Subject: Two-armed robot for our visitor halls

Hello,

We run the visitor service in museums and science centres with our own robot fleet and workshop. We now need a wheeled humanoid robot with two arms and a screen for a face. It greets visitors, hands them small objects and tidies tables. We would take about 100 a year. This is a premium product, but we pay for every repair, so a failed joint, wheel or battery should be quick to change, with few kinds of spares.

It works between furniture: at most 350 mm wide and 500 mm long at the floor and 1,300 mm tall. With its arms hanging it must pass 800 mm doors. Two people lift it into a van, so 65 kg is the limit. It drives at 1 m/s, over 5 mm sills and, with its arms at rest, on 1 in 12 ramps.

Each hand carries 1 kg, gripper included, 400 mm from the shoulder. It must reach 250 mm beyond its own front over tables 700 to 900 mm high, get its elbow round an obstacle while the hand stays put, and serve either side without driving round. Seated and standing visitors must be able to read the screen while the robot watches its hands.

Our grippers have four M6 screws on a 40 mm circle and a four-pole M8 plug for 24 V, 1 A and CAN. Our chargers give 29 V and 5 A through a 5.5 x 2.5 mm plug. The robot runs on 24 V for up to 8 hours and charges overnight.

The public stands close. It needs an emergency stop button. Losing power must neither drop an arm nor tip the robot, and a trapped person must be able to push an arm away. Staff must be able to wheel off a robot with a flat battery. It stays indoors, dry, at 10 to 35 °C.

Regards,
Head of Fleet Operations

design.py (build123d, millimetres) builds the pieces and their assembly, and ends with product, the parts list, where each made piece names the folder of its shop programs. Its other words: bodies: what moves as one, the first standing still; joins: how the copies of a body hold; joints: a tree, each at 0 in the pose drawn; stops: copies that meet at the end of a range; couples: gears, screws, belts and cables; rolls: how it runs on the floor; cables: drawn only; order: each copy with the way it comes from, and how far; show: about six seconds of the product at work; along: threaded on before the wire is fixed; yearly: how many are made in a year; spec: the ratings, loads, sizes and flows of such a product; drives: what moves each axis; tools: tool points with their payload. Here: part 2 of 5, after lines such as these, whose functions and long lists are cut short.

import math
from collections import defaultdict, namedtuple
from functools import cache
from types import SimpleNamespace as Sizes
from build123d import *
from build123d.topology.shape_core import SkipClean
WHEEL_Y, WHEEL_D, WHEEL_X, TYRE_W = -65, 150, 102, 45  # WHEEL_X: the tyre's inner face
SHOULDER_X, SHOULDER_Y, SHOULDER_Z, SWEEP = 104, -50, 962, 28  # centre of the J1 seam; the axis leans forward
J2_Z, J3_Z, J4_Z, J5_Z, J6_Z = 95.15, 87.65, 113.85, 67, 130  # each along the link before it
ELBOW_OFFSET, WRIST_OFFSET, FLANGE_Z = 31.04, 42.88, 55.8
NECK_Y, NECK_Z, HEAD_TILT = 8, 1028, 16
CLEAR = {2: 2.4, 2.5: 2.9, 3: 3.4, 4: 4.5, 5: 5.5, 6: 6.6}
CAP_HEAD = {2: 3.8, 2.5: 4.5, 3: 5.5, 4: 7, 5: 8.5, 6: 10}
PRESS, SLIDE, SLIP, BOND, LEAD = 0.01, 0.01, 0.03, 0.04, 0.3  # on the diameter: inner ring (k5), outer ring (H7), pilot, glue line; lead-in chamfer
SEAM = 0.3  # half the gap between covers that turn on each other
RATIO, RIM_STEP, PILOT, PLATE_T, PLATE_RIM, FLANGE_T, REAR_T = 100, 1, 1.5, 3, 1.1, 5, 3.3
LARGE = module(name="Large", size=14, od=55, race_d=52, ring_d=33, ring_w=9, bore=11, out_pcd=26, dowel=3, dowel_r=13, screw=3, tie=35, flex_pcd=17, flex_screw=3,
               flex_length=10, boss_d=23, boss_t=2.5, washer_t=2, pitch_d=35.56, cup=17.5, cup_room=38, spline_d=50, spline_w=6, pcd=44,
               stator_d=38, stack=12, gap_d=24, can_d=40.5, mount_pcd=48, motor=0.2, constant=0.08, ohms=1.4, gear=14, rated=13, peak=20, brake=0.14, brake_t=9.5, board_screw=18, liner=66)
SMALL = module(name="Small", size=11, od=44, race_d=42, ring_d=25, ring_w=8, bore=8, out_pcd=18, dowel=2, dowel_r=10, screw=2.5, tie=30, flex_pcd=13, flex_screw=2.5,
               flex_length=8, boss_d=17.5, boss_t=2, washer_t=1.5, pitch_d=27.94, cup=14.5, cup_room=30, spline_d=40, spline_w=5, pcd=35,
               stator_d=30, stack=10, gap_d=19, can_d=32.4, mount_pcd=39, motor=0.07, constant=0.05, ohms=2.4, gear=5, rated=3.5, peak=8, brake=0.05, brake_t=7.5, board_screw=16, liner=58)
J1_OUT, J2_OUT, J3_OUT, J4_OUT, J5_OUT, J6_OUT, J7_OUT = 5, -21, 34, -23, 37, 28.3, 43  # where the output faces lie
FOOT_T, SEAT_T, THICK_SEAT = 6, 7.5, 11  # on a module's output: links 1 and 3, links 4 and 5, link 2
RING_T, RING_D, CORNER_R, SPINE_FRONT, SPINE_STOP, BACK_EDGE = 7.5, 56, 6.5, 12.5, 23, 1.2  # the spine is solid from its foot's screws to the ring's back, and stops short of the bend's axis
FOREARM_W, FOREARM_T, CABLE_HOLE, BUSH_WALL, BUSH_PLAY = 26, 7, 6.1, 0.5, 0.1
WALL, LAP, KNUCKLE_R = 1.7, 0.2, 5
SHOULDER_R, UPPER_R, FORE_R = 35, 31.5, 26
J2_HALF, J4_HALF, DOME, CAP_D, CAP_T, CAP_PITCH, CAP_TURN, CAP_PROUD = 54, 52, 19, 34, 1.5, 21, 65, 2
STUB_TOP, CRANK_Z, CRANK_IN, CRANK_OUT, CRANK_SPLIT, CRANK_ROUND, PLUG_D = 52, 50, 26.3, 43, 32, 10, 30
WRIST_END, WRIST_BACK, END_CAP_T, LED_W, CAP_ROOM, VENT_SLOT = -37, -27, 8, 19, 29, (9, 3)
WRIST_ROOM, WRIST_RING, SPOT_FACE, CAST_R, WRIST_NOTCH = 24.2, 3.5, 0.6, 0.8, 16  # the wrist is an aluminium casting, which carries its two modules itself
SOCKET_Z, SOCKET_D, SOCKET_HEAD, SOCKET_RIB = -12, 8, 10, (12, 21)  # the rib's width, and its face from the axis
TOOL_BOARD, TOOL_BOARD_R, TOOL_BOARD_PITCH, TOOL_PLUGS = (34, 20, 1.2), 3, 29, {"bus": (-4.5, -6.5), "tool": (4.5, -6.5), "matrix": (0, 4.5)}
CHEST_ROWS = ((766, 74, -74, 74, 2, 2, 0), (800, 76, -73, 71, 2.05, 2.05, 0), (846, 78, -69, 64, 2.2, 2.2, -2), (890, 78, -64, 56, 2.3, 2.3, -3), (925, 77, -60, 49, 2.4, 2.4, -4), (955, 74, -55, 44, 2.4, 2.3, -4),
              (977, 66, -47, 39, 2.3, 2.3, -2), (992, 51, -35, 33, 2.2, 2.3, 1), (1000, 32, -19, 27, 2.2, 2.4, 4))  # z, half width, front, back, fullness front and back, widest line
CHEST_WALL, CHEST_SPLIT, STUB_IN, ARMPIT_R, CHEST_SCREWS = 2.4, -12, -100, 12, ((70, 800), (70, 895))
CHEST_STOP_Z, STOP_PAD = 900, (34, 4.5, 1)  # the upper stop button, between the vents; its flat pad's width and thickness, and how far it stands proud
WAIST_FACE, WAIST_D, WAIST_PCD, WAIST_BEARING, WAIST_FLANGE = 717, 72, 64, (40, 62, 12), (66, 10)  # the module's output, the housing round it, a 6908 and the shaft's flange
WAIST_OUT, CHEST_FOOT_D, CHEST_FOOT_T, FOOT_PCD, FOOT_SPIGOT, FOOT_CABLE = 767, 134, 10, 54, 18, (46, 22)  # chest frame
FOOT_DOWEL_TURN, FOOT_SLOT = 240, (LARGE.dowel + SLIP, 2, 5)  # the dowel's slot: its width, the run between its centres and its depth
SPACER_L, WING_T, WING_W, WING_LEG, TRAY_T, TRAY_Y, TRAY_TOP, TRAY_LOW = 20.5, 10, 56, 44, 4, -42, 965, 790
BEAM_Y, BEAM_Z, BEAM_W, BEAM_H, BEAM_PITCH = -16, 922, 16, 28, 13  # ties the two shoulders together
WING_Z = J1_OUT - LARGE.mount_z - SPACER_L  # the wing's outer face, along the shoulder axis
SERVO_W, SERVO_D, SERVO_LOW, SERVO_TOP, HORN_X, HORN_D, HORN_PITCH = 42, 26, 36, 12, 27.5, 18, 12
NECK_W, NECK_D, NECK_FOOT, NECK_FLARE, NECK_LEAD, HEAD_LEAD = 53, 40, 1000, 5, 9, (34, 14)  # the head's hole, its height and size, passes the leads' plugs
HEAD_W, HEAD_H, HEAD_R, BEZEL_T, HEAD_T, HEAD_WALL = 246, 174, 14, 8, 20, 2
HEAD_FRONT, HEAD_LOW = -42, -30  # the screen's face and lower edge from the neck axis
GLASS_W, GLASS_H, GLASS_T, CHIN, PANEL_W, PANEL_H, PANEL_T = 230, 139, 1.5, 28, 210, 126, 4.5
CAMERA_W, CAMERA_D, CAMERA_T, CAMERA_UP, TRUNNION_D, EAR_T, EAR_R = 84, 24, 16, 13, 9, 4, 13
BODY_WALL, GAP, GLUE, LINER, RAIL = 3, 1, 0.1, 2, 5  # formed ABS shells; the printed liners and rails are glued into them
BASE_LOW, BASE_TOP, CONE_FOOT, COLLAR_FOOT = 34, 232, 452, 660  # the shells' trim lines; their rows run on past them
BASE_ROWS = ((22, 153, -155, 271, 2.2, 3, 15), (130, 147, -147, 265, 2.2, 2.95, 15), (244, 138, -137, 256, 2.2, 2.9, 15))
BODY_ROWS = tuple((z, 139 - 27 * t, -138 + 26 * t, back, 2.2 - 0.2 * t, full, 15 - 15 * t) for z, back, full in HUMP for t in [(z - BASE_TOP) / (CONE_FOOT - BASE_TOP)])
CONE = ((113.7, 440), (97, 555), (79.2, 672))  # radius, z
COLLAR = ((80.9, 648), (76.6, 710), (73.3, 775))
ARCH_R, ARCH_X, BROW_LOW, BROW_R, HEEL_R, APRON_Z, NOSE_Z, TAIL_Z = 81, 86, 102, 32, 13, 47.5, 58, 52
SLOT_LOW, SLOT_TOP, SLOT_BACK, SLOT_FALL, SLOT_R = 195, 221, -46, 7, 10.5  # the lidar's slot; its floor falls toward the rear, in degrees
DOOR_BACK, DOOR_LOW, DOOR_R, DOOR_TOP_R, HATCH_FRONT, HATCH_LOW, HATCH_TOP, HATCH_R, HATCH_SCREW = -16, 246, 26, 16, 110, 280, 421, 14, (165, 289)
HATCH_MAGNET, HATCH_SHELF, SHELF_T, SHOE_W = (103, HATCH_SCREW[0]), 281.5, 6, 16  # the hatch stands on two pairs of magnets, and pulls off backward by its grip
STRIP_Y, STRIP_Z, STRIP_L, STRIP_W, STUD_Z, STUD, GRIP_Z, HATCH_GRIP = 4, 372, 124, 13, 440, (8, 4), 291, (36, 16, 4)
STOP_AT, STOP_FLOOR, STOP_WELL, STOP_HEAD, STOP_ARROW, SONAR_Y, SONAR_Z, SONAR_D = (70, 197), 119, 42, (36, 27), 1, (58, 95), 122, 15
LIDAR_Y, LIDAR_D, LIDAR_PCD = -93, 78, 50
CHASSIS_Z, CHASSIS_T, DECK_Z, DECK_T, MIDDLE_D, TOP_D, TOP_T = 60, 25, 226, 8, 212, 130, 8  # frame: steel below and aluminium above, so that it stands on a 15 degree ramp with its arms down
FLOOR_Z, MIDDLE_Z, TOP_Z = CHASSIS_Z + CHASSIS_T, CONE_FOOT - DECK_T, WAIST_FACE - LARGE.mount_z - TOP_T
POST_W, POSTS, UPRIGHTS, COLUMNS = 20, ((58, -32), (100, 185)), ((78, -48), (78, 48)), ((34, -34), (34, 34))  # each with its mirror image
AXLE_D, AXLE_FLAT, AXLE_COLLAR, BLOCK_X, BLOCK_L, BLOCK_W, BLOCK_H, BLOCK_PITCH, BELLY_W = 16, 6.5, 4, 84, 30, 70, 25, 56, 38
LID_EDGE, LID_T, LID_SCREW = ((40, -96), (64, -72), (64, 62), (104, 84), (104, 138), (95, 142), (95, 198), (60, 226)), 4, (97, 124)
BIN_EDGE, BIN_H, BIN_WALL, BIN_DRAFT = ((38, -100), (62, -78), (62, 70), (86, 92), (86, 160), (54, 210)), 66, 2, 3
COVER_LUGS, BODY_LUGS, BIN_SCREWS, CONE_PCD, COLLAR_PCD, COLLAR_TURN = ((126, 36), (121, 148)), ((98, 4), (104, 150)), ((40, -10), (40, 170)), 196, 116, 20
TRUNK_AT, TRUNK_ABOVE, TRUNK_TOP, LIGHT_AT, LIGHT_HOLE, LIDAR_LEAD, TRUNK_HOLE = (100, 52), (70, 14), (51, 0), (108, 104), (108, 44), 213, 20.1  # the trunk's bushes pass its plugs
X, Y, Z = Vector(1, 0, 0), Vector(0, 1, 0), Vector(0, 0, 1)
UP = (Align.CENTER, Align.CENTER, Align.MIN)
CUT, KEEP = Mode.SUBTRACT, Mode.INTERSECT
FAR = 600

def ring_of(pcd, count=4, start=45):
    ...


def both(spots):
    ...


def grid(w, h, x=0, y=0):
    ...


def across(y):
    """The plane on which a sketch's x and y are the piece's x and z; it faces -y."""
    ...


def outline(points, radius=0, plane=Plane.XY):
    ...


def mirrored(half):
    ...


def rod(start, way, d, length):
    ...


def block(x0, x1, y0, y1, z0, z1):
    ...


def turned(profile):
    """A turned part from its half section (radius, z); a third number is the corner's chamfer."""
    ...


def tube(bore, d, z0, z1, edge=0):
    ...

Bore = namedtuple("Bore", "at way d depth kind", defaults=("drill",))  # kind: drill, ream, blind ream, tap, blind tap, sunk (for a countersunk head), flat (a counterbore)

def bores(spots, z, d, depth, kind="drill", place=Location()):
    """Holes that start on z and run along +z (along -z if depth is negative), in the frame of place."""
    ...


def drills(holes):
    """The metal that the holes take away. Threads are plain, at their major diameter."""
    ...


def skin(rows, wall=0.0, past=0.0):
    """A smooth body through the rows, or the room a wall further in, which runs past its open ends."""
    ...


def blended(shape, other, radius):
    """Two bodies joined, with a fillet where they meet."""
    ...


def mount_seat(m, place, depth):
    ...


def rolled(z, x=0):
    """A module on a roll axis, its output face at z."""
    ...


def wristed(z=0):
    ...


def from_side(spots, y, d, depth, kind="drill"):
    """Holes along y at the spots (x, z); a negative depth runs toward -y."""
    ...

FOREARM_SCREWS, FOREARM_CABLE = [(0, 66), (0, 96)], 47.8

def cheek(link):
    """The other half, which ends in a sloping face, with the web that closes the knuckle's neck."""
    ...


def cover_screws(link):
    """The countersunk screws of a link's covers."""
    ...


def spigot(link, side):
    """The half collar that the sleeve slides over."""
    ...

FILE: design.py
def make_cheek(link):
    with BuildPart() as shell:
        add(cheek(link))
        add(spigot(link, 1))
        add(drills(cover_screws(link)[:1]), mode=CUT)
    return shell.part


def make_sleeve(link):
    with BuildPart() as shell:
        with Locations((link.x, 0, 0)):
            add(tube(2 * (link.r - WALL), 2 * link.r, link.split, link.end - SEAM))
        add(drills(cover_screws(link)), mode=CUT)
    return shell.part


def make_joint_cap():
    with BuildPart() as cap:
        add(turned([(0, -CAP_T), (CAP_D / 2, -CAP_T), (CAP_D / 2, 0, LEAD), (0, 0)]))
        add(drills(bores(both([(CAP_PITCH / 2, 0)]), 0, 2, -CAP_T, "sunk")), mode=CUT)
    return cap.part


@cache
def forearm(wall):
    """The cranked forearm, or the room inside it."""
    r = FORE_R - wall
    with BuildPart() as crank:
        with BuildSketch(across(CRANK_OUT - wall)):
            with Locations((0, (CRANK_Z + J6_Z) / 2)):
                SlotCenterToCenter(J6_Z - CRANK_Z, 2 * r - 1.2, rotation=90)
        extrude(amount=CRANK_OUT - wall)
        fillet(crank.faces().sort_by(Axis.Y)[-1].edges(), CRANK_ROUND - wall)
    with BuildPart() as notch:
        add(block(-FAR, FAR, -FAR, CRANK_IN + wall, STUB_TOP - wall, FAR))
        fillet(notch.edges().filter_by(Axis.X).group_by(Axis.Y)[-1].sort_by(Axis.Z)[0], 5 + wall)
    stub = rod((0, 0, SEAM - wall), Z, 2 * r, STUB_TOP + 30)
    return stub.fuse(crank.part.solid()) - notch.part


def make_forearm_shell():
    with BuildPart() as shell:
        add(forearm(0))
        add([forearm(WALL), block(-FAR, FAR, CRANK_SPLIT, FAR, -FAR, FAR)], mode=CUT)
        add([rod((x, CRANK_IN + 1, z), Y, 9, J6_OUT - CRANK_IN - 1) for x, z in FOREARM_SCREWS])
        add(tube(PLUG_D - 4, PLUG_D + 4, STUB_TOP - 3, STUB_TOP - 1))
        add([rod((0, 0, J6_Z), Y, SMALL.od + 1, FAR), rod((0, 0, STUB_TOP - CAP_T), Z, PLUG_D + LAP, 3), rod((0, 0, STUB_TOP - 3), Z, PLUG_D - 4, 3), tube(2 * FORE_R - 0.6, 2 * FORE_R + 1, 5, 5.6)], mode=CUT)
        add(drills(from_side(FOREARM_SCREWS, CRANK_IN, 2, 3, "sunk")), mode=CUT)
    return shell.part


def make_forearm_cover():
    screws, back = both([(CAP_PITCH / 2, J6_Z)]), J6_OUT + FOREARM_T
    with BuildPart() as cover:
        add(forearm(0))
        add([forearm(WALL), block(-FAR, FAR, -FAR, CRANK_SPLIT, -FAR, FAR)], mode=CUT)
        add([rod((0, CRANK_OUT - 2.7, J6_Z), Y, CAP_D + 2, 1.5), *(rod((x, back, z), Y, 5.5, 5.5) for x, z in screws)])
        add([rod((0, CRANK_OUT - CAP_T, J6_Z), Y, CAP_D + 2 * LAP, 3), *drills(from_side(screws, back, CLEAR[2], 8))], mode=CUT)
    return cover.part


def make_forearm_plug():
    with BuildPart() as plug:
        add(turned([(0, -3), (PLUG_D / 2 - 2.1, -3, LEAD), (PLUG_D / 2 - 2.1, -CAP_T), (PLUG_D / 2, -CAP_T), (PLUG_D / 2, 0), (0, 0)]))
    return plug.part


def end_cap_places(hand):
    """The caps behind J6 and J7; each looks out along its z."""
    return Pos(0, WRIST_END, 0) * Rot(90, 0, 0) * Rot(0, 0, 90 + hand * 100), Pos(hand * WRIST_OFFSET, 0, WRIST_BACK) * Rot(180, 0, 0) * Rot(0, 0, 90 - hand * 90)


def end_cap_screws(place, d, depth, kind="drill"):
    return [h for turn in (0, 120, 240) for h in bores([(0, 0)], FORE_R - 0.2, d, -depth, kind, place * Rot(0, 0, turn) * Pos(0, 0, -3.5) * Rot(0, 90, 0))]


def wrist_seats(hand):
    return wristed(), rolled(J7_OUT, hand * WRIST_OFFSET)


def socket_place(hand):
    """The tool socket's spot face; it looks out along its z."""
    return Plane((hand * WRIST_OFFSET, SPOT_FACE - FORE_R, SOCKET_Z), x_dir=X, z_dir=-Y).location


@cache
def wrist_outside(hand):
    j6, j7 = rod((0, WRIST_END, 0), Y, 2 * FORE_R, CRANK_IN - 2 * SEAM - WRIST_END), Pos(WRIST_OFFSET, 0, 0) * rod((0, 0, WRIST_BACK), Z, 2 * FORE_R, J7_OUT - 2 * SEAM - WRIST_BACK)
    return blended(j6, j7, 3) if hand > 0 else wrist_outside(1).mirror(Plane.YZ)


def wrist_rooms(hand, stock=0):
    """Before and behind the rings that carry J6 and J7; stock is left on the faces that the modules stand on."""
    with BuildPart() as front:
        add(rod((0, 0, SMALL.mount_z - stock), -Z, 2 * WRIST_ROOM, 80))
        if stock:
            fillet(front.edges().filter_by(GeomType.CIRCLE).sort_by(Axis.Z)[-1], CAST_R)
    with BuildPart() as back:
        add(rod((0, 0, SMALL.mount_z + WRIST_RING + SPOT_FACE), Z, 2 * WRIST_ROOM, 80))
        fillet(back.edges().filter_by(GeomType.CIRCLE).sort_by(Axis.Z)[0], CAST_R)
    j6, j7 = wrist_seats(hand)
    notch = block(0, hand * FAR, -FAR, J6_OUT - SMALL.mount_z + stock, -WRIST_NOTCH / 2, WRIST_NOTCH / 2) & rod((0, 0, 0), -Y, 2 * WRIST_ROOM - 0.4, 20)  # the cable's way from one barrel into the other
    with BuildPart() as rib:  # under the tool socket
        add(block(-SOCKET_RIB[0] / 2, SOCKET_RIB[0] / 2, -FAR, -SOCKET_RIB[1], SOCKET_Z - SOCKET_RIB[0] / 2, 0.5 * FAR))
        fillet(rib.edges().filter_by(Axis.Z).group_by(Axis.Y)[-1], 1.5)
    return j6 * front.part, j6 * back.part + notch, j7 * front.part, j7 * back.part - Pos(hand * WRIST_OFFSET, 0, 0) * rib.part


def wrist_holes(hand):
    m, back, socket = SMALL, SMALL.mount_z + WRIST_RING, socket_place(hand)
    return ([h for place in wrist_seats(hand) for h in bores(ring_of(m.mount_pcd), back + SPOT_FACE, CAP_HEAD[m.screw] + 1, -SPOT_FACE, "flat", place) + bores(ring_of(m.mount_pcd), back, CLEAR[m.screw], -WRIST_RING, place=place)]
            + bores([(0, 0)], SPOT_FACE, SOCKET_HEAD + 0.5, -SPOT_FACE, "flat", socket) + bores([(0, 0)], 0, SOCKET_D, SOCKET_RIB[1] + SPOT_FACE - FORE_R, "tap", socket))


def wrist_cap_holes(hand):
    return [h for place in end_cap_places(hand) for h in end_cap_screws(place, 2, 3, "sunk")]


def make_wrist_housing(hand=1):
    with BuildPart() as housing:
        add(wrist_outside(1))
        for room in wrist_rooms(1):
            add(room, mode=CUT)
        add([*(mount_seat(SMALL, place, WRIST_RING + 1) for place in wrist_seats(1)), *drills(wrist_holes(1) + wrist_cap_holes(1))], mode=CUT)
        if hand < 0:
            mirror(about=Plane.YZ, mode=Mode.REPLACE)
    return housing.part


TOOL_BOARD_SCREWS = both([(TOOL_BOARD_PITCH / 2, 0)])


def make_end_cap(window=False):
    r = WRIST_ROOM - 0.25
    with BuildPart() as cap:
        Cylinder(FORE_R, END_CAP_T, align=UP)
        fillet(cap.edges().sort_by(Axis.Z)[-1], 6)
        add(turned([(0, -7), (r, -7, 0.5), (r, 0), (0, 0)]))
        add(turned([(0, -7), (r - 4.2, -7), (r - 4.2, END_CAP_T - 2, 2), (0, END_CAP_T - 2)]), mode=CUT)
        add(drills(end_cap_screws(Location(), 1.6, 7)), mode=CUT)
        if window:
            Box(LED_W + LAP, LED_W + LAP, END_CAP_T, align=UP, mode=CUT)
            add([rod((x, y, 0), Z, 4.6, END_CAP_T - 2) for x, y in TOOL_BOARD_SCREWS])
            add(drills(bores(TOOL_BOARD_SCREWS, 0, 1.6, END_CAP_T - 2.5)), mode=CUT)
            with BuildSketch(across(0)):  # on both sides, so that the two wrists share the cap
                with Locations((0, VENT_SLOT[1] / 2 + 0.8)):
                    SlotOverall(*VENT_SLOT)
            extrude(amount=FORE_R, both=True, mode=CUT)
    return cap.part


def make_tool_board():
    with BuildPart() as board:
        with BuildSketch():
            RectangleRounded(*TOOL_BOARD[:2], TOOL_BOARD_R)
            with Locations(*TOOL_BOARD_SCREWS):
                Circle(1.1, mode=CUT)
        extrude(amount=TOOL_BOARD[2])
    return board.part


def make_tool_socket():
    """For a gripper's M8 plug, IEC 61076-2-104, four poles: 24 V and CAN."""
    with BuildPart() as socket:
        add(turned([(0, -6.5), (2.5, -6.5), (2.5, -4.4), (SOCKET_D / 2, -4.4), (SOCKET_D / 2, 0), (SOCKET_HEAD / 2, 0), (SOCKET_HEAD / 2, 1.5, LEAD), (3.4, 1.5), (3.4, -3), (2.6, -3), (2.6, 1), (0, 1)]))
        add(drills(bores([(1.7, 0.5), (-1.7, 0.5), (1.1, -1.45), (-1.1, -1.45)], 1, 1, -4)), mode=CUT)
    return socket.part


def make_led_matrix():
    with BuildPart() as matrix:
        add([block(-12, 12, -12, 12, 0, END_CAP_T - 2), block(-LED_W / 2, LED_W / 2, -LED_W / 2, LED_W / 2, 0, END_CAP_T)])
    return matrix.part


# ================================================================ waist
BEARING_Z, WAIST_SEAT = WAIST_OUT - WAIST_FLANGE[1] - 1 - WAIST_BEARING[2], WAIST_FACE - LARGE.mount_z
WAIST_HOUSING_PROFILE = [((LARGE.od + SLIP) / 2, WAIST_SEAT, 0.5), (WAIST_D / 2, WAIST_SEAT, 0.5), (WAIST_D / 2, BEARING_Z + WAIST_BEARING[2], 0.5), ((WAIST_BEARING[1] + SLIP) / 2, BEARING_Z + WAIST_BEARING[2], 0.5),
                         ((WAIST_BEARING[1] + SLIP) / 2, BEARING_Z - 1), (LARGE.od / 2 + 1, BEARING_Z - 1), (LARGE.od / 2 + 1, WAIST_SEAT + 8), ((LARGE.od + SLIP) / 2, WAIST_SEAT + 6)]
WAIST_HOUSING_HOLES = bores(ring_of(WAIST_PCD, start=0), WAIST_SEAT, 5, 14, "blind tap")


def make_waist_housing():
    """Centres on the module's flange. The ball bearing finds its own height in the top, where retaining compound holds it, and shares the chest's tilting moment with the module's own bearing."""
    with BuildPart() as housing:
        add(turned(WAIST_HOUSING_PROFILE))
        add(drills(WAIST_HOUSING_HOLES), mode=CUT)
    return housing.part


def waist_shaft_profile():
    pilot, foot, seat, flange, spigot = (d / 2 for d in (LARGE.bore - SLIP, LARGE.ring_d + 2, WAIST_BEARING[0] + PRESS, WAIST_FLANGE[0], FOOT_SPIGOT - SLIP))
    shoulder_, under = BEARING_Z + WAIST_BEARING[2], WAIST_OUT - WAIST_FLANGE[1]
    return [(0, WAIST_FACE - PILOT), (pilot, WAIST_FACE - PILOT, LEAD), (pilot, WAIST_FACE), (foot, WAIST_FACE, LEAD), (foot, WAIST_FACE + 4), (seat - 0.5, WAIST_FACE + 6), (seat - 0.5, BEARING_Z - 2), (seat, BEARING_Z - 1),
            (seat, shoulder_), (seat + 2.5, shoulder_), (seat + 2.5, under), (flange, under, 0.5), (flange, WAIST_OUT, 0.5), (spigot, WAIST_OUT), (spigot, WAIST_OUT + 4, 0.5), (0, WAIST_OUT + 4)]


def waist_shaft_holes():
    screws, seat = ring_of(LARGE.out_pcd), WAIST_FACE + SEAT_T
    return bores(screws, WAIST_OUT, 6.5, seat - WAIST_OUT, "flat") + bores(screws, seat, CLEAR[LARGE.screw], -SEAT_T) + bores(FOOT_SCREWS, WAIST_OUT, 5, -WAIST_FLANGE[1], "tap")


def waist_shaft_dowels():
    return bores([(0, LARGE.dowel_r)], 0, LARGE.dowel + SLIP, -4.5, "blind ream", rolled(WAIST_FACE)) + bores(FOOT_DOWEL, WAIST_OUT, LARGE.dowel, -4, "blind ream")


def make_waist_shaft():
    with BuildPart() as shaft:
        add(turned(waist_shaft_profile()))
        add(drills(waist_shaft_holes() + waist_shaft_dowels()), mode=CUT)
    return shaft.part


# ================================================================ chest
def shoulder(hand):
    """The frame of J1 at its seam: z runs out along the axis."""
    lean = math.radians(SWEEP)
    return Plane((hand * SHOULDER_X, SHOULDER_Y, SHOULDER_Z), x_dir=(0, 0, -hand), z_dir=(hand * math.cos(lean), -math.sin(lean), 0)).location


def wing_place(hand):
    return shoulder(hand) * Pos(0, 0, WING_Z) * Rot(0, 0, hand * 90)


WING_FOOT = WAIST_OUT + CHEST_FOOT_T - SHOULDER_Z
WING_SCREWS, TRAY_SCREWS, TRAY_SIDE, TRAY_W, TRAY_FLANGE = both([(14, WING_FOOT)]), (-160, -66), 906, 50, 32
BEAM_SCREWS = [(0, BEAM_Z - SHOULDER_Z + side * BEAM_PITCH / 2) for side in (1, -1)]
COMPUTER_Z, COMPUTER_PITCH, COMPUTER_LEG, SHELL_SCREWS, POST_SCREWS = 856, (38, 86), 20, [(0, 830), (0, 945)], both([(9, NECK_Y)])
CONTROLLERS, SERVO_CONVERTER, CONTROLLER, VENTS = both([(20, 36)]), Pos(0, -20) * Rot(0, 0, 90), (24, 30, 14), ((COMPUTER_Z, 7), (936, 5))
WING_HOLES = (bores(ring_of(LARGE.mount_pcd), 0, CLEAR[3], -WING_T) + bores(both([(7, y) for y in TRAY_SCREWS]), 0, 3, -WING_T, "tap")
              + bores(BEAM_SCREWS, 0, CLEAR[5], -WING_T) + [Bore(Vector(x, y, -WING_T / 2), Y, 5, 12, "blind tap") for x, y in WING_SCREWS])


def wing_face():
    with BuildSketch() as face:
        Circle(WING_W / 2)
        Rectangle(WING_LEG, -WING_FOOT, align=(Align.CENTER, Align.MAX))
        fillet([v for v in face.vertices() if WING_FOOT < v.Y < -1], CORNER_R)
        Circle(LARGE.can_d / 2 + 0.3, mode=CUT)
    return face.sketch


def make_chest_wing():
    with BuildPart() as wing:
        extrude(wing_face(), WING_T, -Z)
        add(drills(WING_HOLES), mode=CUT)
    return wing.part


WING_FACE = (wing_place(1) * Pos(0, 0, -WING_T)).position
BEAM_HALF = WING_FACE.X + (BEAM_Y - WING_FACE.Y) * math.tan(math.radians(SWEEP))
BEAM_HOLES = [h for hand in (1, -1) for h in bores(BEAM_SCREWS, -WING_T, 5, -12, "blind tap", wing_place(hand))]


def make_chest_beam():
    mitre = BEAM_W / 2 * math.tan(math.radians(SWEEP))
    with BuildPart() as beam:
        extrude(outline(mirrored([(BEAM_HALF - mitre, BEAM_Y - BEAM_W / 2), (BEAM_HALF + mitre, BEAM_Y + BEAM_W / 2)]), plane=Plane.XY.offset(BEAM_Z)), BEAM_H / 2, both=True)
        add(drills(BEAM_HOLES), mode=CUT)
    return beam.part


SPACER_PROFILE = [(LARGE.can_d / 2 + 0.05, 0, LEAD), (RING_D / 2, 0, LEAD), (RING_D / 2, SPACER_L, LEAD), (LARGE.can_d / 2 + 0.05, SPACER_L, LEAD)]
SPACER_HOLES = bores(ring_of(LARGE.mount_pcd), 0, CLEAR[3], SPACER_L)


def make_shoulder_spacer():
    with BuildPart() as spacer:
        add(turned(SPACER_PROFILE))
        add(drills(SPACER_HOLES), mode=CUT)
    return spacer.part


def unit_screws(size, x=0, y=0):
    return [(x, y + side * (size[1] / 2 + 4)) for side in (1, -1)]


WING_FEET = [tuple((wing_place(hand) * Pos(x, y, -WING_T / 2)).position)[:2] for hand in (1, -1) for x, y in WING_SCREWS]
FOOT_SCREWS, FOOT_DOWEL, FOOT_TOP = ring_of(FOOT_PCD, start=0), ring_of(FOOT_PCD, 1, FOOT_DOWEL_TURN), WAIST_OUT + CHEST_FOOT_T
CHEST_FOOT_HOLES = (bores(FOOT_SCREWS, FOOT_TOP, 5, -CHEST_FOOT_T, "sunk") + bores(WING_FEET, WAIST_OUT, CLEAR[5], CHEST_FOOT_T)
                    + bores([p for at in CONTROLLERS for p in unit_screws(CONTROLLER, *at)], WAIST_OUT, 3, CHEST_FOOT_T, "tap") + bores(unit_screws(CONTROLLER), WAIST_OUT, 3, CHEST_FOOT_T, "tap", SERVO_CONVERTER)
                    + bores([FOOT_CABLE], WAIST_OUT, TRUNK_HOLE, CHEST_FOOT_T))
CHEST_FOOT_PROFILE = [(FOOT_SPIGOT / 2, WAIST_OUT, LEAD), (CHEST_FOOT_D / 2, WAIST_OUT, 0.5), (CHEST_FOOT_D / 2, FOOT_TOP, 0.5), (FOOT_SPIGOT / 2, FOOT_TOP, LEAD)]


def make_chest_foot():
    """The waist shaft's spigot centres it; the dowel stands in a radial slot, and only sets its angle."""
    wide, run, deep = FOOT_SLOT
    with BuildPart() as foot:
        add(turned(CHEST_FOOT_PROFILE))
        add(drills(CHEST_FOOT_HOLES), mode=CUT)
        with BuildSketch(Plane.XY.offset(WAIST_OUT)):
            with Locations(*FOOT_DOWEL):
                SlotCenterToCenter(run, wide, rotation=FOOT_DOWEL_TURN)
        extrude(amount=deep, mode=CUT)
    return foot.part


def folded(points, thick, plane=Plane.XY):
    """The section of a bent sheet about its middle line; the inside radius is one thickness."""
    with BuildSketch(plane) as sketch:
        with BuildLine():
            FilletPolyline(*points, radius=1.5 * thick)
        trace(line_width=thick)
    return sketch.sketch


TRAY_MID = TRAY_Y + TRAY_T / 2
TRAY_FOLD = (wing_place(1) * Pos(0, 0, -WING_T - TRAY_T / 2)).position
TRAY_HALF = TRAY_FOLD.X + (TRAY_MID - TRAY_FOLD.Y) * math.tan(math.radians(SWEEP))
TRAY_END = NECK_Y + 14
TRAY_WEB_HOLES = from_side(SHELL_SCREWS, TRAY_Y, CLEAR[3], TRAY_T)
TRAY_TAPS = from_side(grid(*COMPUTER_PITCH, 0, COMPUTER_Z), TRAY_Y, 3, TRAY_T, "tap")


def tray_screws(hand):
    return bores([(-hand * 7, y) for y in TRAY_SCREWS], -WING_T - TRAY_T, 4, TRAY_T, place=wing_place(hand))


TRAY_SECTION = mirrored([(TRAY_HALF + TRAY_FLANGE * math.sin(math.radians(SWEEP)), TRAY_MID + TRAY_FLANGE * math.cos(math.radians(SWEEP))), (TRAY_HALF, TRAY_MID)])
TRAY_TONGUE = [(TRAY_MID, TRAY_SIDE), (TRAY_MID, TRAY_TOP - TRAY_T / 2), (TRAY_END, TRAY_TOP - TRAY_T / 2)]


def make_chest_tray():
    with BuildPart() as tray:
        extrude(folded(TRAY_SECTION, TRAY_T, Plane.XY.offset(TRAY_LOW)), TRAY_SIDE - TRAY_LOW, Z)
        extrude(folded(TRAY_TONGUE, TRAY_T, Plane.YZ), TRAY_W / 2, both=True)
        add(drills(TRAY_WEB_HOLES + TRAY_TAPS + tray_screws(1) + tray_screws(-1) + bores(POST_SCREWS, TRAY_TOP, CLEAR[3], -TRAY_T)), mode=CUT)
    return tray.part


NECK_POST = (30, 20, NECK_Z - SERVO_LOW - TRAY_TOP)
NECK_POST_HOLES = bores(both([(POST_SCREWS[0][0], 0)]), 0, CLEAR[3], NECK_POST[2])


def make_neck_post():
    with BuildPart() as post:
        Box(*NECK_POST, align=UP)
        add(drills(NECK_POST_HOLES), mode=CUT)
    return post.part


@cache
def chest(wall):
    stubs = [shoulder(hand) * Rot(0, 0, 90 - 90 * hand) * turned([(0, STUB_IN), (SHOULDER_R - 14 - wall, STUB_IN), (SHOULDER_R - wall, STUB_IN + 14), (SHOULDER_R - wall, wall - SEAM), (0, wall - SEAM)]).solid() for hand in (1, -1)]
    if wall:
        return [skin(CHEST_ROWS, wall, 1) & block(-FAR, FAR, -FAR, FAR, 0, CHEST_ROWS[-1][0] - wall), *stubs]
    return blended(blended(skin(CHEST_ROWS), stubs[0], ARMPIT_R), stubs[1], ARMPIT_R)


@cache
def chest_stop():
    """The face of the upper stop button's pad, on the chest's back; its z looks out."""
    point, normal = max(skin(CHEST_ROWS).find_intersection_points(Axis((0, 0, CHEST_STOP_Z), Y)), key=lambda hit: hit[0].Y)
    return Plane(point, x_dir=X, z_dir=normal).location * Pos(0, 0, STOP_PAD[2])


def chest_half(side):
    with SkipClean(), BuildPart() as half:
        add(chest(0))
        add(block(-FAR, FAR, CHEST_SPLIT, -side * FAR, 0, 2 * FAR), mode=CUT)
        for room in chest(CHEST_WALL):
            add(room, mode=CUT)
        add([rod((x, CHEST_SPLIT, z), Y * side, 9, 70) & skin(CHEST_ROWS, CHEST_WALL / 2) for x, z in both(CHEST_SCREWS)])
    return half.part

def make_chest_front():
    with BuildPart() as shell:
        add(chest_half(-1))
        add([rod((x, TRAY_Y, z), -Y, 8, 40) & skin(CHEST_ROWS, CHEST_WALL / 2) for x, z in SHELL_SCREWS])
        add(drills(from_side(both(CHEST_SCREWS), CHEST_SPLIT, 2.4, -10) + from_side(SHELL_SCREWS, TRAY_Y, 2.4, -9)), mode=CUT)
    return shell.part


def make_chest_back():
    half = chest_half(1)
    with SkipClean(), BuildPart() as shell:
        add(half)
        add(chest_stop() * rod((0, 0, -STOP_PAD[1]), Z, STOP_PAD[0], STOP_PAD[1]))
        add(chest_stop() * rod((0, 0, -20), Z, 22.3, 40), mode=CUT)
        add(drills(from_side(both(CHEST_SCREWS), CHEST_SPLIT, CLEAR[3], 4) + from_side(both(CHEST_SCREWS), CHEST_SPLIT + 4, 6.4, 80)), mode=CUT)
        add([block(-half, half, -FAR, NECK_Y + deep, NECK_Z - SERVO_LOW - 3, NECK_Z) for half, deep in ((SERVO_W / 2 + 3, SERVO_D / 2 + 0.5), (NECK_LEAD + 3, NECK_D / 2 - HEAD_WALL))], mode=CUT)  # for the servo, and the leads behind it
        with BuildSketch(across(30)):  # the fan's inlet, and the outlet above it
            for z, count in VENTS:
                with Locations((0, z)):
                    with GridLocations(0, 8, 1, count):
                        SlotOverall(44, 3)
        extrude(amount=-60, mode=CUT)
    return shell.part


def make_computer():
    legs = [(x, z) for x, z in grid(*COMPUTER_PITCH)]
    with BuildPart() as computer:
        add([block(-37, 37, COMPUTER_LEG, COMPUTER_LEG + 1.6, -50, 50), block(-29, 29, COMPUTER_LEG, COMPUTER_LEG + 22, -32, 32), *(rod((x, 0, z), Y, 6, COMPUTER_LEG) for x, z in legs)])
        add(drills(from_side(legs, 0, 3.2, 30) + FAN_TAPS), mode=CUT)
    return computer.part


FAN_PITCH, FAN_Y = 32, COMPUTER_LEG + 22
FAN_TAPS = from_side([(16, 16), (-16, -16)], FAN_Y, 3, -8, "tap")


def make_fan():
    with BuildPart() as fan:
        with BuildSketch():
            RectangleRounded(40, 40, 3)
            Circle(19, mode=CUT)
            Circle(10)
            with PolarLocations(14, 7):
                Rectangle(11, 2.5, rotation=20)
            with GridLocations(FAN_PITCH, FAN_PITCH, 2, 2):
                Circle(CLEAR[3] / 2, mode=CUT)
        extrude(amount=10)
    return fan.part


def make_unit(size):
    """A bought electric unit: a plain case on a foot with two screw holes"""
    with BuildPart() as unit:
        Box(*size, align=UP)
        chamfer(unit.faces().sort_by(Axis.Z)[-1].edges(), 1)
        Box(size[0], size[1] + 16, 2, align=UP)
        add(drills(bores(unit_screws(size), 0, CLEAR[3], 2)), mode=CUT)
    return unit.part


# ================================================================ neck and head: the origin lies on the neck axis
NECK_SCREW = -20
SERVO_TAPS = bores(both([(POST_SCREWS[0][0], 0)]), -SERVO_LOW, 3, 8, "tap") + [h for side in (1, -1) for h in from_side([(0, NECK_SCREW)], side * SERVO_D / 2, 2, -side * 6, "tap")]


def horn_holes(x, d, depth, kind="drill"):
    return [Bore(Vector(side * x, 0, z), -X * side, d, depth, kind) for side in (1, -1) for z in (HORN_PITCH / 2, -HORN_PITCH / 2)]


HORN_TAPS = horn_holes(HORN_X, 2.5, 5.5, "tap")


def make_neck_servo_case():
    with BuildPart() as case:
        add(block(-SERVO_W / 2, SERVO_W / 2, -SERVO_D / 2, SERVO_D / 2, -SERVO_LOW, SERVO_TOP))
        fillet(case.edges().filter_by(Axis.X).group_by(Axis.Z)[-1], 8)
        add([rod((-HORN_X, 0, 0), X, 6.1, 2 * HORN_X), *drills(SERVO_TAPS)], mode=CUT)
    return case.part


def make_neck_servo_horn():
    with BuildPart() as horn:
        add([rod((-HORN_X, 0, 0), X, 6, 2 * HORN_X), *(rod((side * HORN_X, 0, 0), -X * side, HORN_D, HORN_X - SERVO_W / 2 - 0.1) for side in (1, -1))])
        add(drills(HORN_TAPS), mode=CUT)
    return horn.part


def make_neck_cover():
    """One of two like halves; its foot flares into the chest."""
    low = NECK_FOOT - NECK_Z
    with BuildPart() as cover:
        for high, out in ((0, 1), (0.4, 0.45), (1, 0.12), (1.8, -0.04)):
            with BuildSketch(Plane.XY.offset(low + high * NECK_FLARE)):
                RectangleRounded(NECK_W + 2 * out * NECK_FLARE, NECK_D + 0.5 * out * NECK_FLARE, 6 + 1.4 * out * NECK_FLARE)
        loft()
        for wall, mode in ((0, Mode.ADD), (HEAD_WALL, CUT)):
            with BuildPart(mode=mode) as body:
                with BuildSketch(Plane.YZ):
                    SlotCenterToCenter(-4 * low, NECK_D - 2 * wall, rotation=90)
                    Rectangle(FAR, FAR, align=(Align.CENTER, Align.MIN), mode=CUT)
                    Circle(NECK_D / 2 - wall)
                extrude(amount=NECK_W / 2 - wall, both=True)
                fillet([e for face in body.faces().filter_by(Axis.X) for e in face.edges()], 6 - wall)
        add(block(-FAR, FAR, 0, FAR, low, FAR), mode=KEEP)
        add(rod((0, SERVO_D / 2, NECK_SCREW), Y, 8, (NECK_D - SERVO_D) / 2 - 1))
        add([rod((-FAR / 2, 0, 0), X, HORN_D + 0.8, FAR), rod((0, 0, 10), Z, 9, 20), *drills(from_side([(0, NECK_SCREW)], NECK_D / 2, 2, -10, "sunk"))], mode=CUT)
    return cover.part


HEAD_MID, HEAD_SPLIT, HEAD_BACK = HEAD_LOW + HEAD_H / 2, HEAD_FRONT + BEZEL_T, HEAD_FRONT + HEAD_T
GLASS_Z, CAMERA_Z, NOTCH_TOP, NOTCH_X = HEAD_LOW + CHIN + GLASS_H / 2, HEAD_LOW + CAMERA_UP, HEAD_LOW + CAMERA_UP + CAMERA_D / 2 + 0.6, CAMERA_W / 2 + 0.5
HEAD_SCREWS, SPEAKER_AT, MICROPHONE_Z, CAPSULE_D = both([(112, HEAD_LOW + 12), (112, HEAD_LOW + HEAD_H - 12)]), (-72, 70), 126, 6
MICROPHONES = both([(17.5, MICROPHONE_Z), (52.5, MICROPHONE_Z)])
CAMERA_SERVO, CAMERA_SERVO_SCREWS = (NOTCH_X + 3, NOTCH_X + 23, -4, 4, -5, 15), [(NOTCH_X + 27, -1), (NOTCH_X + 27, 11)]


def head_half(face, depth, round_, floor):
    """A dished half of the head, from its outer face to the split, with the walled notch for the camera."""
    way = math.copysign(1, depth)
    with BuildPart() as half:
        for wall, inset, mode in ((0, 0, Mode.ADD), (HEAD_WALL, floor, CUT)):
            with BuildPart(mode=mode) as dish:
                with BuildSketch(across(face + way * inset)):
                    with Locations((0, HEAD_MID)):
                        RectangleRounded(HEAD_W - 2 * wall, HEAD_H - 2 * wall, HEAD_R - wall)
                extrude(amount=-(depth - way * inset))
                fillet(dish.faces().sort_by(Axis.Y)[0 if way > 0 else -1].edges(), round_ - wall)
                add(block(-NOTCH_X - wall, NOTCH_X + wall, -FAR, FAR, -FAR, NOTCH_TOP + wall), mode=CUT)
        add([rod((x, face + way, z), Y * way, 7.5, abs(depth) - 1) for x, z in HEAD_SCREWS])
        add([rod((-NOTCH_X - 4, HEAD_SPLIT, CAMERA_Z), X, TRUNNION_D + 0.4, 8), rod((0, HEAD_SPLIT, CAMERA_Z), X, 7.4, NOTCH_X + 3)], mode=CUT)
    return half.part


def make_head_bezel():
    with BuildPart() as bezel:
        add(head_half(HEAD_FRONT, BEZEL_T, 4.5, 3.2))
        with BuildSketch(across(HEAD_FRONT)):
            with Locations((0, GLASS_Z)):
                RectangleRounded(GLASS_W + 0.4, GLASS_H + 0.4, 6.2)
        extrude(amount=-GLASS_T, mode=CUT)
        add(block(-PANEL_W / 2 - 0.5, PANEL_W / 2 + 0.5, HEAD_FRONT, HEAD_SPLIT, GLASS_Z - PANEL_H / 2 - 0.5, GLASS_Z + PANEL_H / 2 + 0.5), mode=CUT)
        add([rod((x, HEAD_FRONT + 2, CAMERA_Z + z), Y, 5.5, BEZEL_T - 2) for x, z in CAMERA_SERVO_SCREWS])
        add(drills(from_side(HEAD_SCREWS + [(x, CAMERA_Z + z) for x, z in CAMERA_SERVO_SCREWS], HEAD_SPLIT, 1.6, -5.5)), mode=CUT)
    return bezel.part


def make_head_back():
    with BuildPart() as back:
        add(head_half(HEAD_BACK, BEZEL_T - HEAD_T, 8, HEAD_WALL))
        with BuildSketch(Plane.YZ.offset(HORN_X), Plane.YZ.offset(-HORN_X - EAR_T)):  # ears on the servo's horns
            Circle(EAR_R)
            with Locations((HEAD_BACK - 0.5, 20)):
                Rectangle(1, 42)
            make_hull()
        extrude(amount=EAR_T)
        grille = [(SPEAKER_AT[0] + x, SPEAKER_AT[1] + z) for x, z in [(0, 0), *ring_of(12, 6), *ring_of(24, 10)]]
        add(drills(horn_holes(HORN_X + EAR_T, CLEAR[2.5], EAR_T) + from_side(HEAD_SCREWS, HEAD_SPLIT, CLEAR[2], 3) + from_side(HEAD_SCREWS, HEAD_SPLIT + 3, 4.6, 12)
                   + from_side(grille, HEAD_BACK, 2, -HEAD_WALL) + from_side(MICROPHONES, HEAD_BACK, CAPSULE_D + 0.4, -HEAD_WALL) + from_side([(0, HEAD_LEAD[0])], HEAD_BACK, HEAD_LEAD[1], -HEAD_WALL)), mode=CUT)
    return back.part


def make_screen():
    with BuildPart() as screen:
        with BuildSketch(across(0)):
            RectangleRounded(GLASS_W, GLASS_H, 6)
        extrude(amount=-GLASS_T)
        add([block(-PANEL_W / 2, PANEL_W / 2, GLASS_T, GLASS_T + PANEL_T, -PANEL_H / 2, PANEL_H / 2), block(-35, 35, GLASS_T, GLASS_T + PANEL_T + 5, -20, 25)])
    return screen.part


CAMERA, SPLINE_D = (74, 11, 14), 4.8
SPLINE_HOLE = Bore(Vector(CAMERA_W / 2, 0, 0), -X, SPLINE_D - 0.1, 5)  # the teeth of the servo's spline bite into it; they are a smooth face here


def make_camera_case():
    with BuildPart() as case:
        add(rod((-CAMERA_W / 2, 0, 0), X, CAMERA_D, CAMERA_W))
        Box(CAMERA_W, CAMERA_T, CAMERA_D, mode=KEEP)
        add(rod((-CAMERA_W / 2, 0, 0), -X, TRUNNION_D, 4))
        add([block(-CAMERA[0] / 2 - 0.1, CAMERA[0] / 2 + 0.1, -CAMERA_T, CAMERA[1] - CAMERA_T / 2, -CAMERA[2] / 2 - 0.1, CAMERA[2] / 2 + 0.1),
             rod((-CAMERA_W, 0, 0), X, TRUNNION_D - 3, CAMERA_W - 30), *drills([SPLINE_HOLE])], mode=CUT)
    return case.part


def make_depth_camera():
    with BuildPart() as camera:
        add(block(-CAMERA[0] / 2, CAMERA[0] / 2, -CAMERA_T / 2, CAMERA[1] - CAMERA_T / 2, -CAMERA[2] / 2, CAMERA[2] / 2))
        add(drills(from_side(both([(30, 0)]), -CAMERA_T / 2, 8, 1) + from_side([(-19, 0)], -CAMERA_T / 2, 5, 1)), mode=CUT)
    return camera.part


def make_camera_servo_case():
    with BuildPart() as case:
        add([block(*CAMERA_SERVO), block(CAMERA_SERVO[1], CAMERA_SERVO[1] + 7, 0, 1.5, *CAMERA_SERVO[4:])])
        add([rod((NOTCH_X, 0, 0), X, SPLINE_D + 0.1, 9), *drills(from_side(CAMERA_SERVO_SCREWS, 0, 2.2, 2))], mode=CUT)
    return case.part


def make_camera_servo_spline():
    with BuildPart() as spline:
        add(rod((CAMERA_W / 2 - 4, 0, 0), X, SPLINE_D, 13.4))
    return spline.part


def make_microphone_array():
    with BuildPart() as array:
        Box(120, 12, 1.6, align=UP)
        add([rod((x, 0, 0), -Z, CAPSULE_D, HEAD_WALL) for x, _ in MICROPHONES])
    return array.part


def make_slab(w, d, h):
    with BuildPart() as slab:
        Box(w, d, h, align=UP)
    return slab.part


def make_disc(d, h):
    with BuildPart() as disc:
        Cylinder(d / 2, h, align=UP)
    return disc.part


# ================================================================ body covers
CONE_SCREWS, COLLAR_SCREWS, PANEL_RIBS = ring_of(CONE_PCD, start=0), ring_of(COLLAR_PCD, start=COLLAR_TURN), {"Lower panel rib": 315, "Upper panel rib": 390}
DECK_TOP, LID_TOP, UPRIGHT_FACE, MAGNET = DECK_Z + DECK_T, DECK_Z + DECK_T + LID_T, UPRIGHTS[0][1] - POST_W / 2, (10, 3)


def between(low, top):
    """All that lies under low or over top."""
    return [block(-FAR, FAR, -FAR, FAR, -FAR, low), block(-FAR, FAR, -FAR, FAR, top, 3 * FAR)]


def spun(line, wall):
    """A round body through three points (radius, z), or the room a wall further in."""
    inner = [(r - wall * math.hypot(1, (line[0][0] - line[-1][0]) / (line[-1][1] - line[0][1])), z) for r, z in line]
    with BuildPart() as body:
        with BuildSketch(Plane.YZ):
            with BuildLine():
                ThreePointArc(*inner)
                Polyline(inner[0], (0, line[0][1]), (0, line[-1][1]), inner[-1])
            make_face()
        revolve(axis=Axis.Z)
    return body.part


def make_round_shell(line, low, top):
    with BuildPart() as shell:
        add(spun(line, 0))
        add([spun(line, BODY_WALL), *between(low, top)], mode=CUT)
    return shell.part


def make_cone_lug():
    with BuildPart() as lug:
        add(block(CONE_PCD / 2 - 6, FAR, -8, 8, CONE_FOOT, CONE_FOOT + 11))
        add(spun(CONE, BODY_WALL + GLUE), mode=KEEP)
        add(drills(bores(CONE_SCREWS[:1], CONE_FOOT, 3.2, 11)), mode=CUT)
    return lug.part


def make_collar_lug():
    seat = TOP_Z + TOP_T
    with BuildPart() as lug:
        add([block(COLLAR_PCD / 2 - 6, FAR, -8, 8, seat, seat + 3), block(TOP_D / 2 + 2, FAR, -8, 8, seat, seat + 14)])
        add(spun(COLLAR, BODY_WALL + GLUE), mode=KEEP)
        add(drills(bores([(COLLAR_PCD / 2, 0)], seat, CLEAR[4], 3)), mode=CUT)
    return lug.part


def window(y0, y1, z0, z1, radius):
    """A window with round corners, as seen from the side: the sketch's x and y are the robot's y and z."""
    with BuildSketch() as face:
        with Locations(((y0 + y1) / 2, (z0 + z1) / 2)):
            RectangleRounded(y1 - y0, z1 - z0, radius)
    return face.sketch


def through_sides(face, start=-200, end=200):
    return Solid.extrude((Plane.YZ.offset(start) * face).face(), X * (end - start))


def door(gap):
    return window(-FAR, DOOR_BACK + gap, DOOR_LOW - gap, 2 * FAR, DOOR_R + gap) & window(-FAR, DOOR_BACK + gap, 0, CONE_FOOT + 2 + gap, DOOR_TOP_R + gap)


def hatch(gap):
    return window(HATCH_FRONT - gap, 320, HATCH_LOW - gap, HATCH_TOP + gap, HATCH_R + gap)


def arch(wall=0):
    return window(WHEEL_Y - ARCH_R - wall, WHEEL_Y + ARCH_R + wall, -200, WHEEL_D / 2 + ARCH_R + wall, ARCH_R + wall - 0.01)


@cache
def hollow(rows, low, top):
    with BuildPart() as shell:
        add(skin(rows))
        add(between(low, top), mode=CUT)
        add(skin(rows, BODY_WALL), mode=CUT)
    return shell.part


def glued(shape, rows):
    """What lies of shape inside a shell, a glue line from its wall."""
    return shape & skin(rows, BODY_WALL + GLUE)


@cache
def on_wall(rows, y, z, side):
    """The place on a shell's side: its z looks out of the wall and its y up along it."""
    point, normal = max(skin(rows).find_intersection_points(Axis((0, y, z), X)), key=lambda hit: hit[0].X)
    point, normal = (Vector(side * v.X, v.Y, v.Z) for v in (point, normal))
    return Plane(point, x_dir=Z.cross(normal), z_dir=normal).location


STRIP_T = (3, 5.5)


def strip_place(side):
    return on_wall(BODY_ROWS, STRIP_Y, STRIP_Z, side) * Pos(0, 0, 0.03)


def hatch_screws(side, d, depth, kind="drill"):
    return bores([(0, 0)], -0.2, d, -depth, kind, on_wall(BODY_ROWS, *HATCH_SCREW, side))


def make_side_strip():
    with BuildPart() as strip:
        with BuildSketch():
            RectangleRounded(STRIP_W, STRIP_L, 4)
        extrude(amount=STRIP_T[1])
        extrude(outline([(-STRIP_L / 2, STRIP_T[1]), (STRIP_L / 2, STRIP_T[0]), (STRIP_L / 2, 9), (-STRIP_L / 2, 9)], plane=Plane.YZ), STRIP_W, both=True, mode=CUT)
    return strip.part


def make_side_stud():
    with BuildPart() as stud:
        Cylinder(STUD[0] / 2, STUD[1], align=UP)
        fillet(stud.edges().sort_by(Axis.Z)[-1], 2)
    return stud.part


def make_hatch_grip():
    point, normal = max(skin(BODY_ROWS).find_intersection_points(Axis((0, 0, GRIP_Z), Y)), key=lambda hit: hit[0].Y)
    face, (wide, high, proud) = Plane(point, x_dir=X, z_dir=normal), HATCH_GRIP
    with BuildPart() as grip:
        with BuildSketch(face):
            RectangleRounded(wide, high, 6)
        extrude(amount=proud, both=True)
        fillet(grip.faces().sort_by(Axis.Y)[-1].edges(), 3)
        add([skin(BODY_ROWS, -GLUE), face.location * block(7 - wide / 2, wide / 2 - 7, 0, high, -proud, proud - 1.6)], mode=CUT)  # a fingertip hooks under it
    return grip.part


BODY_TRIM = (BASE_TOP + GAP, CONE_FOOT - GAP)


def make_lower_body():
    with BuildPart() as body:
        add(hollow(BODY_ROWS, *BODY_TRIM))
        add([through_sides(door(GAP)), through_sides(hatch(GAP))], mode=CUT)
    return body.part


def make_hatch():
    with BuildPart() as lid:
        add(hollow(BODY_ROWS, *BODY_TRIM))
        add(through_sides(hatch(0)), mode=KEEP)
        add(drills(hatch_screws(1, 3, BODY_WALL + 1, "sunk") + hatch_screws(-1, 3, BODY_WALL + 1, "sunk")), mode=CUT)
    return lid.part


def make_front_panel():
    with BuildPart() as panel:
        add(hollow(BODY_ROWS, *BODY_TRIM))
        add(through_sides(door(0)), mode=KEEP)
    return panel.part


def magnet_block(low, top):
    x, y = HATCH_MAGNET
    return block(x - MAGNET[0] / 2 - 2, FAR, y - SHOE_W / 2, y + SHOE_W / 2, low, top)


def make_body_rail(hand=1):
    """Stands on the deck; the hatch's shoe rests on its shelf."""
    near, far = (HATCH_MAGNET[1] + side * SHOE_W / 2 for side in (-1, 1))
    with BuildPart() as rail:
        edge = outline([(-4, DECK_TOP), (far, DECK_TOP), (far, HATCH_SHELF), (near, HATCH_SHELF), (near, DECK_TOP + 14), (-4, DECK_TOP + 14)])
        feet = [block(x - 6, FAR, at - 6, at + 6, DECK_TOP, DECK_TOP + 4) for x, at in BODY_LUGS]
        add(glued((through_sides(edge, 60) - skin(BODY_ROWS, BODY_WALL + GLUE + RAIL)).fuse(*feet, magnet_block(HATCH_SHELF - SHELF_T, HATCH_SHELF)), BODY_ROWS))
        add(drills(bores(BODY_LUGS, DECK_TOP, CLEAR[4], 4) + bores([HATCH_MAGNET], HATCH_SHELF, MAGNET[0] + 0.2, -MAGNET[1])), mode=CUT)
        if hand < 0:
            mirror(about=Plane.YZ, mode=Mode.REPLACE)
    return rail.part


def make_hatch_shoe(hand=1):
    """Glued and screwed into the hatch, once and for all; it carries a magnet."""
    with BuildPart() as shoe:
        add(glued(magnet_block(HATCH_SHELF, HATCH_SCREW[1] + SHELF_T), BODY_ROWS))
        add(drills(hatch_screws(1, 2.4, 12) + bores([HATCH_MAGNET], HATCH_SHELF, MAGNET[0] + 0.2, MAGNET[1])), mode=CUT)
        if hand < 0:
            mirror(about=Plane.YZ, mode=Mode.REPLACE)
    return shoe.part


def make_hatch_ledge():
    """The hatch's upper edge lies on it."""
    with BuildPart() as ledge:
        add(glued(block(-30, 30, 60, FAR, HATCH_TOP - 7, HATCH_TOP + 14) - skin(BODY_ROWS, BODY_WALL + GLUE + RAIL), BODY_ROWS))
    return ledge.part


def make_panel_rib(z):
    """Carries two of the front panel's magnets."""
    magnets, high = both([(UPRIGHTS[0][0], z)]), MAGNET[0] + 4
    with BuildPart() as rib:
        posts = [block(x - high / 2, x + high / 2, -FAR, UPRIGHT_FACE, z - high / 2, z + high / 2) for x, _ in magnets]
        add(glued((block(-FAR, FAR, -FAR, UPRIGHT_FACE - 2, z - high / 2, z + high / 2) - skin(BODY_ROWS, BODY_WALL + GLUE + RAIL)).fuse(*posts), BODY_ROWS))
        add(drills(from_side(magnets, UPRIGHT_FACE, MAGNET[0] + 0.2, -MAGNET[1])), mode=CUT)
    return rib.part


REAR_PANEL, REAR_Y, REAR_Z = {"Power switch": (-25, 19, 24), "Release switch": (3, 12, 17), "Charging socket": (27, 12, 17)}, 258, 150  # x, thread and the hole for the head
SONAR_X, SONAR_L, BASE_CAMERA = 150, 13, (-92, (SLOT_LOW + SLOT_TOP) / 2)
BASE_HOLES = ([Bore(Vector(side * (SONAR_X - 2), y, SONAR_Z), -X * side, SONAR_D + 0.2, 8) for side in (1, -1) for y in SONAR_Y]
              + [Bore(Vector(x, REAR_Y + 8, REAR_Z), -Y, d, 8) for x, _, d in REAR_PANEL.values()])


def slot(wall=0, top=SLOT_TOP):
    """The lidar's slot, as seen from the side."""
    floor = lambda y: SLOT_LOW - wall - (y - BASE_ROWS[-1][2]) * math.tan(math.radians(SLOT_FALL))
    front, back = BASE_ROWS[-1][2] - 30, SLOT_BACK + wall
    return outline([(front, floor(front)), (back, floor(back)), (back, top), (front, top)], SLOT_R + wall)


def heel():
    """Rounds the corner behind the wheel."""
    y = WHEEL_Y + ARCH_R
    return outline([(y - 40, 0), (y + 50, 0), (y + 50, BASE_LOW), (y, BASE_LOW), (y, 2 * BASE_LOW), (y - 40, 2 * BASE_LOW)], HEEL_R)


def apron_corner(side):
    """Rounds the apron beside a wheel, as seen from the front."""
    return outline([(side * x, z) for x, z in ((ARCH_X - 40, 15), (ARCH_X + 30, 15), (ARCH_X + 30, APRON_Z + 27), (ARCH_X, APRON_Z + 27), (ARCH_X, APRON_Z), (ARCH_X - 40, APRON_Z))], HEEL_R)


def brow(side, wall=0):
    """Blends the apron's edge into the arch, as seen from the front."""
    top = WHEEL_D / 2 + ARCH_R + wall - 0.05
    with BuildSketch() as face:
        add(outline([(side * x, z) for x, z in ((ARCH_X - wall, BROW_LOW), (2 * ARCH_X, BROW_LOW), (2 * ARCH_X, top), (ARCH_X - wall, top))]))
        fillet(face.vertices().group_by(Axis.Y)[-1].sort_by(lambda corner: abs(corner.X))[0], BROW_R + wall)
    return face.sketch


def through_front(face):
    return Solid.extrude((across(WHEEL_Y) * face).face(), -Y * 100)


def base_windows():
    """The lidar's slot, and the rise of the lower edge at nose and tail."""
    front, back = BASE_ROWS[0][2:4]
    return [slot(), outline([(front - 40, NOSE_Z + 11), (front + 150, 0), (front + 150, -20), (front - 40, -20)]),
            outline([(back + 40, TAIL_Z + 8), (back - 234, 0), (back - 234, -20), (back + 40, -20)])]


def make_base_cover():
    with BuildPart() as cover:
        add(hollow(BASE_ROWS, BASE_LOW, BASE_TOP))
        add([*map(through_sides, base_windows()), through_sides(arch(), ARCH_X), through_sides(arch(), -200, -ARCH_X)], mode=CUT)
        add([through_sides(heel()), *(through_front(corner(side)) for corner in (apron_corner, brow) for side in (1, -1))], mode=CUT)
        add([rod((-STOP_FLOOR, *STOP_AT), -X, STOP_WELL, 40), *drills(BASE_HOLES)], mode=CUT)
    return cover.part


def make_wheel_well(hand=1):
    """Lines the arch; the rail behind it stands on the chassis."""
    with BuildPart() as well:
        outside, room = (through_sides(arch(wall), ARCH_X - wall) + through_front(brow(1, wall)) for wall in (LINER, 0))
        liner = outside - [room, block(0, ARCH_X, -FAR, FAR, -FAR, BROW_LOW), block(0, FAR, -FAR, WHEEL_Y, -FAR, BROW_LOW), block(0, FAR, -FAR, FAR, -FAR, FLOOR_Z + 1)]
        rail = block(60, FAR, WHEEL_Y, COVER_LUGS[-1][1] + 6, FLOOR_Z, FLOOR_Z + 18) - [skin(BASE_ROWS, BODY_WALL + GLUE + RAIL), through_sides(arch(LINER / 2))]
        add(glued(liner.fuse(rail, *(block(x - 6, FAR, y - 6, y + 6, FLOOR_Z, FLOOR_Z + 11) for x, y in COVER_LUGS)), BASE_ROWS))
        add(drills(bores(COVER_LUGS, FLOOR_Z, 3.2, 11)), mode=CUT)
        if hand < 0:
            mirror(about=Plane.YZ, mode=Mode.REPLACE)
    return well.part


def make_lidar_tray():
    """The floor and the back of the lidar's slot."""
    with BuildPart() as tray:
        add(glued(through_sides(slot(BODY_WALL, FAR)) - through_sides(slot(0, 2 * FAR)), BASE_ROWS))
        add([between(0, DECK_Z - 1)[1], *drills(from_side([BASE_CAMERA], SLOT_BACK - 8, SONAR_D + 0.2, 12) + from_side([(0, LIDAR_LEAD)], SLOT_BACK - 1, 6, 6))], mode=CUT)
    return tray.part


def make_stop_cup():
    with BuildPart() as cup:
        add(glued(rod((3 - STOP_FLOOR, *STOP_AT), -X, STOP_WELL + 2 * BODY_WALL, 40), BASE_ROWS))
        add([rod((-STOP_FLOOR, *STOP_AT), -X, STOP_WELL, 40), rod((0, *STOP_AT), -X, 22.3, FAR)], mode=CUT)
    return cup.part


def make_socket_panel():
    with BuildPart() as panel:
        add(glued(block(-42, 42, REAR_Y - 3, FAR, REAR_Z - 17, REAR_Z + 17), BASE_ROWS))
        add([hole for x, thread, d in REAR_PANEL.values() for hole in (rod((x, REAR_Y, REAR_Z), -Y, thread + 0.3, 5), rod((x, REAR_Y, REAR_Z), Y, d, 9))], mode=CUT)
    return panel.part


def make_panel_part(head, high, thread, length):
    """A bought button or socket: its head stands on z = 0."""
    with BuildPart() as part:
        add(turned([(0, -length), (thread / 2 - 1, -length), (thread / 2 - 1, -12), (thread / 2, -12), (thread / 2, 0), (head / 2, 0), (head / 2, high, high / 5), (0, high)]))
    return part.part


def make_stop_button():
    """A mushroom with a fluted rim. On the base it lies sunk in its well, so a thumb on the three raised arrows turns it to release."""
    r, face = STOP_HEAD[0] / 2, STOP_HEAD[1] - STOP_ARROW
    with BuildPart() as button:
        add(turned([(0, face - 10), (r, face - 10), (r, face), (0, face)]))
        fillet(button.edges().sort_by(Axis.Z)[-1], 2.5)
        with Locations((0, 0, face - 10)):
            with PolarLocations(r + 0.8, 18):
                Cylinder(1.5, 10, align=UP, mode=CUT)
        with BuildSketch(Plane.XY.offset(face)):
            with PolarLocations(0, 3):
                SlotArc(CenterArc((0, 0), r - 6.5, 0, 80), 2.5)
        extrude(amount=STOP_ARROW)
        add(make_panel_part(2 * r - 6, face - 9, 22, 36))
    return button.part


def make_sonar():
    """Its face, with the membrane's ring, lies on z = 0."""
    with BuildPart() as sonar:
        Cylinder(SONAR_D / 2, SONAR_L, align=UP)
        fillet(sonar.edges().sort_by(Axis.Z)[0], 1.2)
        add(tube(9.5, 10.5, 0, 0.4), mode=CUT)
    return sonar.part


def make_panel_nut(thread):
    with BuildPart() as nut:
        with BuildSketch():
            RegularPolygon(thread / 2 + 2.5, 6, major_radius=False)
            Circle(thread / 2, mode=CUT)
        extrude(amount=-3)
    return nut.part


def tub(wall, past=0):
    """The bin's outside, or the room a wall further in."""
    with BuildPart() as body:
        with BuildSketch(Plane.XY.offset(LID_TOP + wall)):
            add(outline(mirrored(BIN_EDGE), 16))
            if wall:
                offset(amount=-wall * (1 - math.tan(math.radians(BIN_DRAFT))))
        extrude(amount=BIN_H - wall + past, dir=Z, taper=-BIN_DRAFT)
        fillet(body.faces().sort_by(Axis.Z)[0].edges(), 8 - wall)
    return body.part


def bin_holes():
    return bores(BIN_SPOTS, LID_TOP, CLEAR[4], BIN_WALL)


def make_storage_bin():
    outside, room = tub(0), tub(BIN_WALL, 5)
    with BuildPart() as bin_:
        add(outside)
        add([room, *drills(bin_holes())], mode=CUT)
    return bin_.part


# ================================================================ frame and running gear
BIN_SPOTS, LIDAR_SCREWS = both(BIN_SCREWS), [(x, LIDAR_Y + y) for x, y in ring_of(LIDAR_PCD, 3, 90)]
BLOCK_SCREWS = [(0, side * BLOCK_PITCH / 2) for side in (1, -1)]
BLOCK_SPOTS = both([(BLOCK_X, WHEEL_Y + y) for _, y in BLOCK_SCREWS])
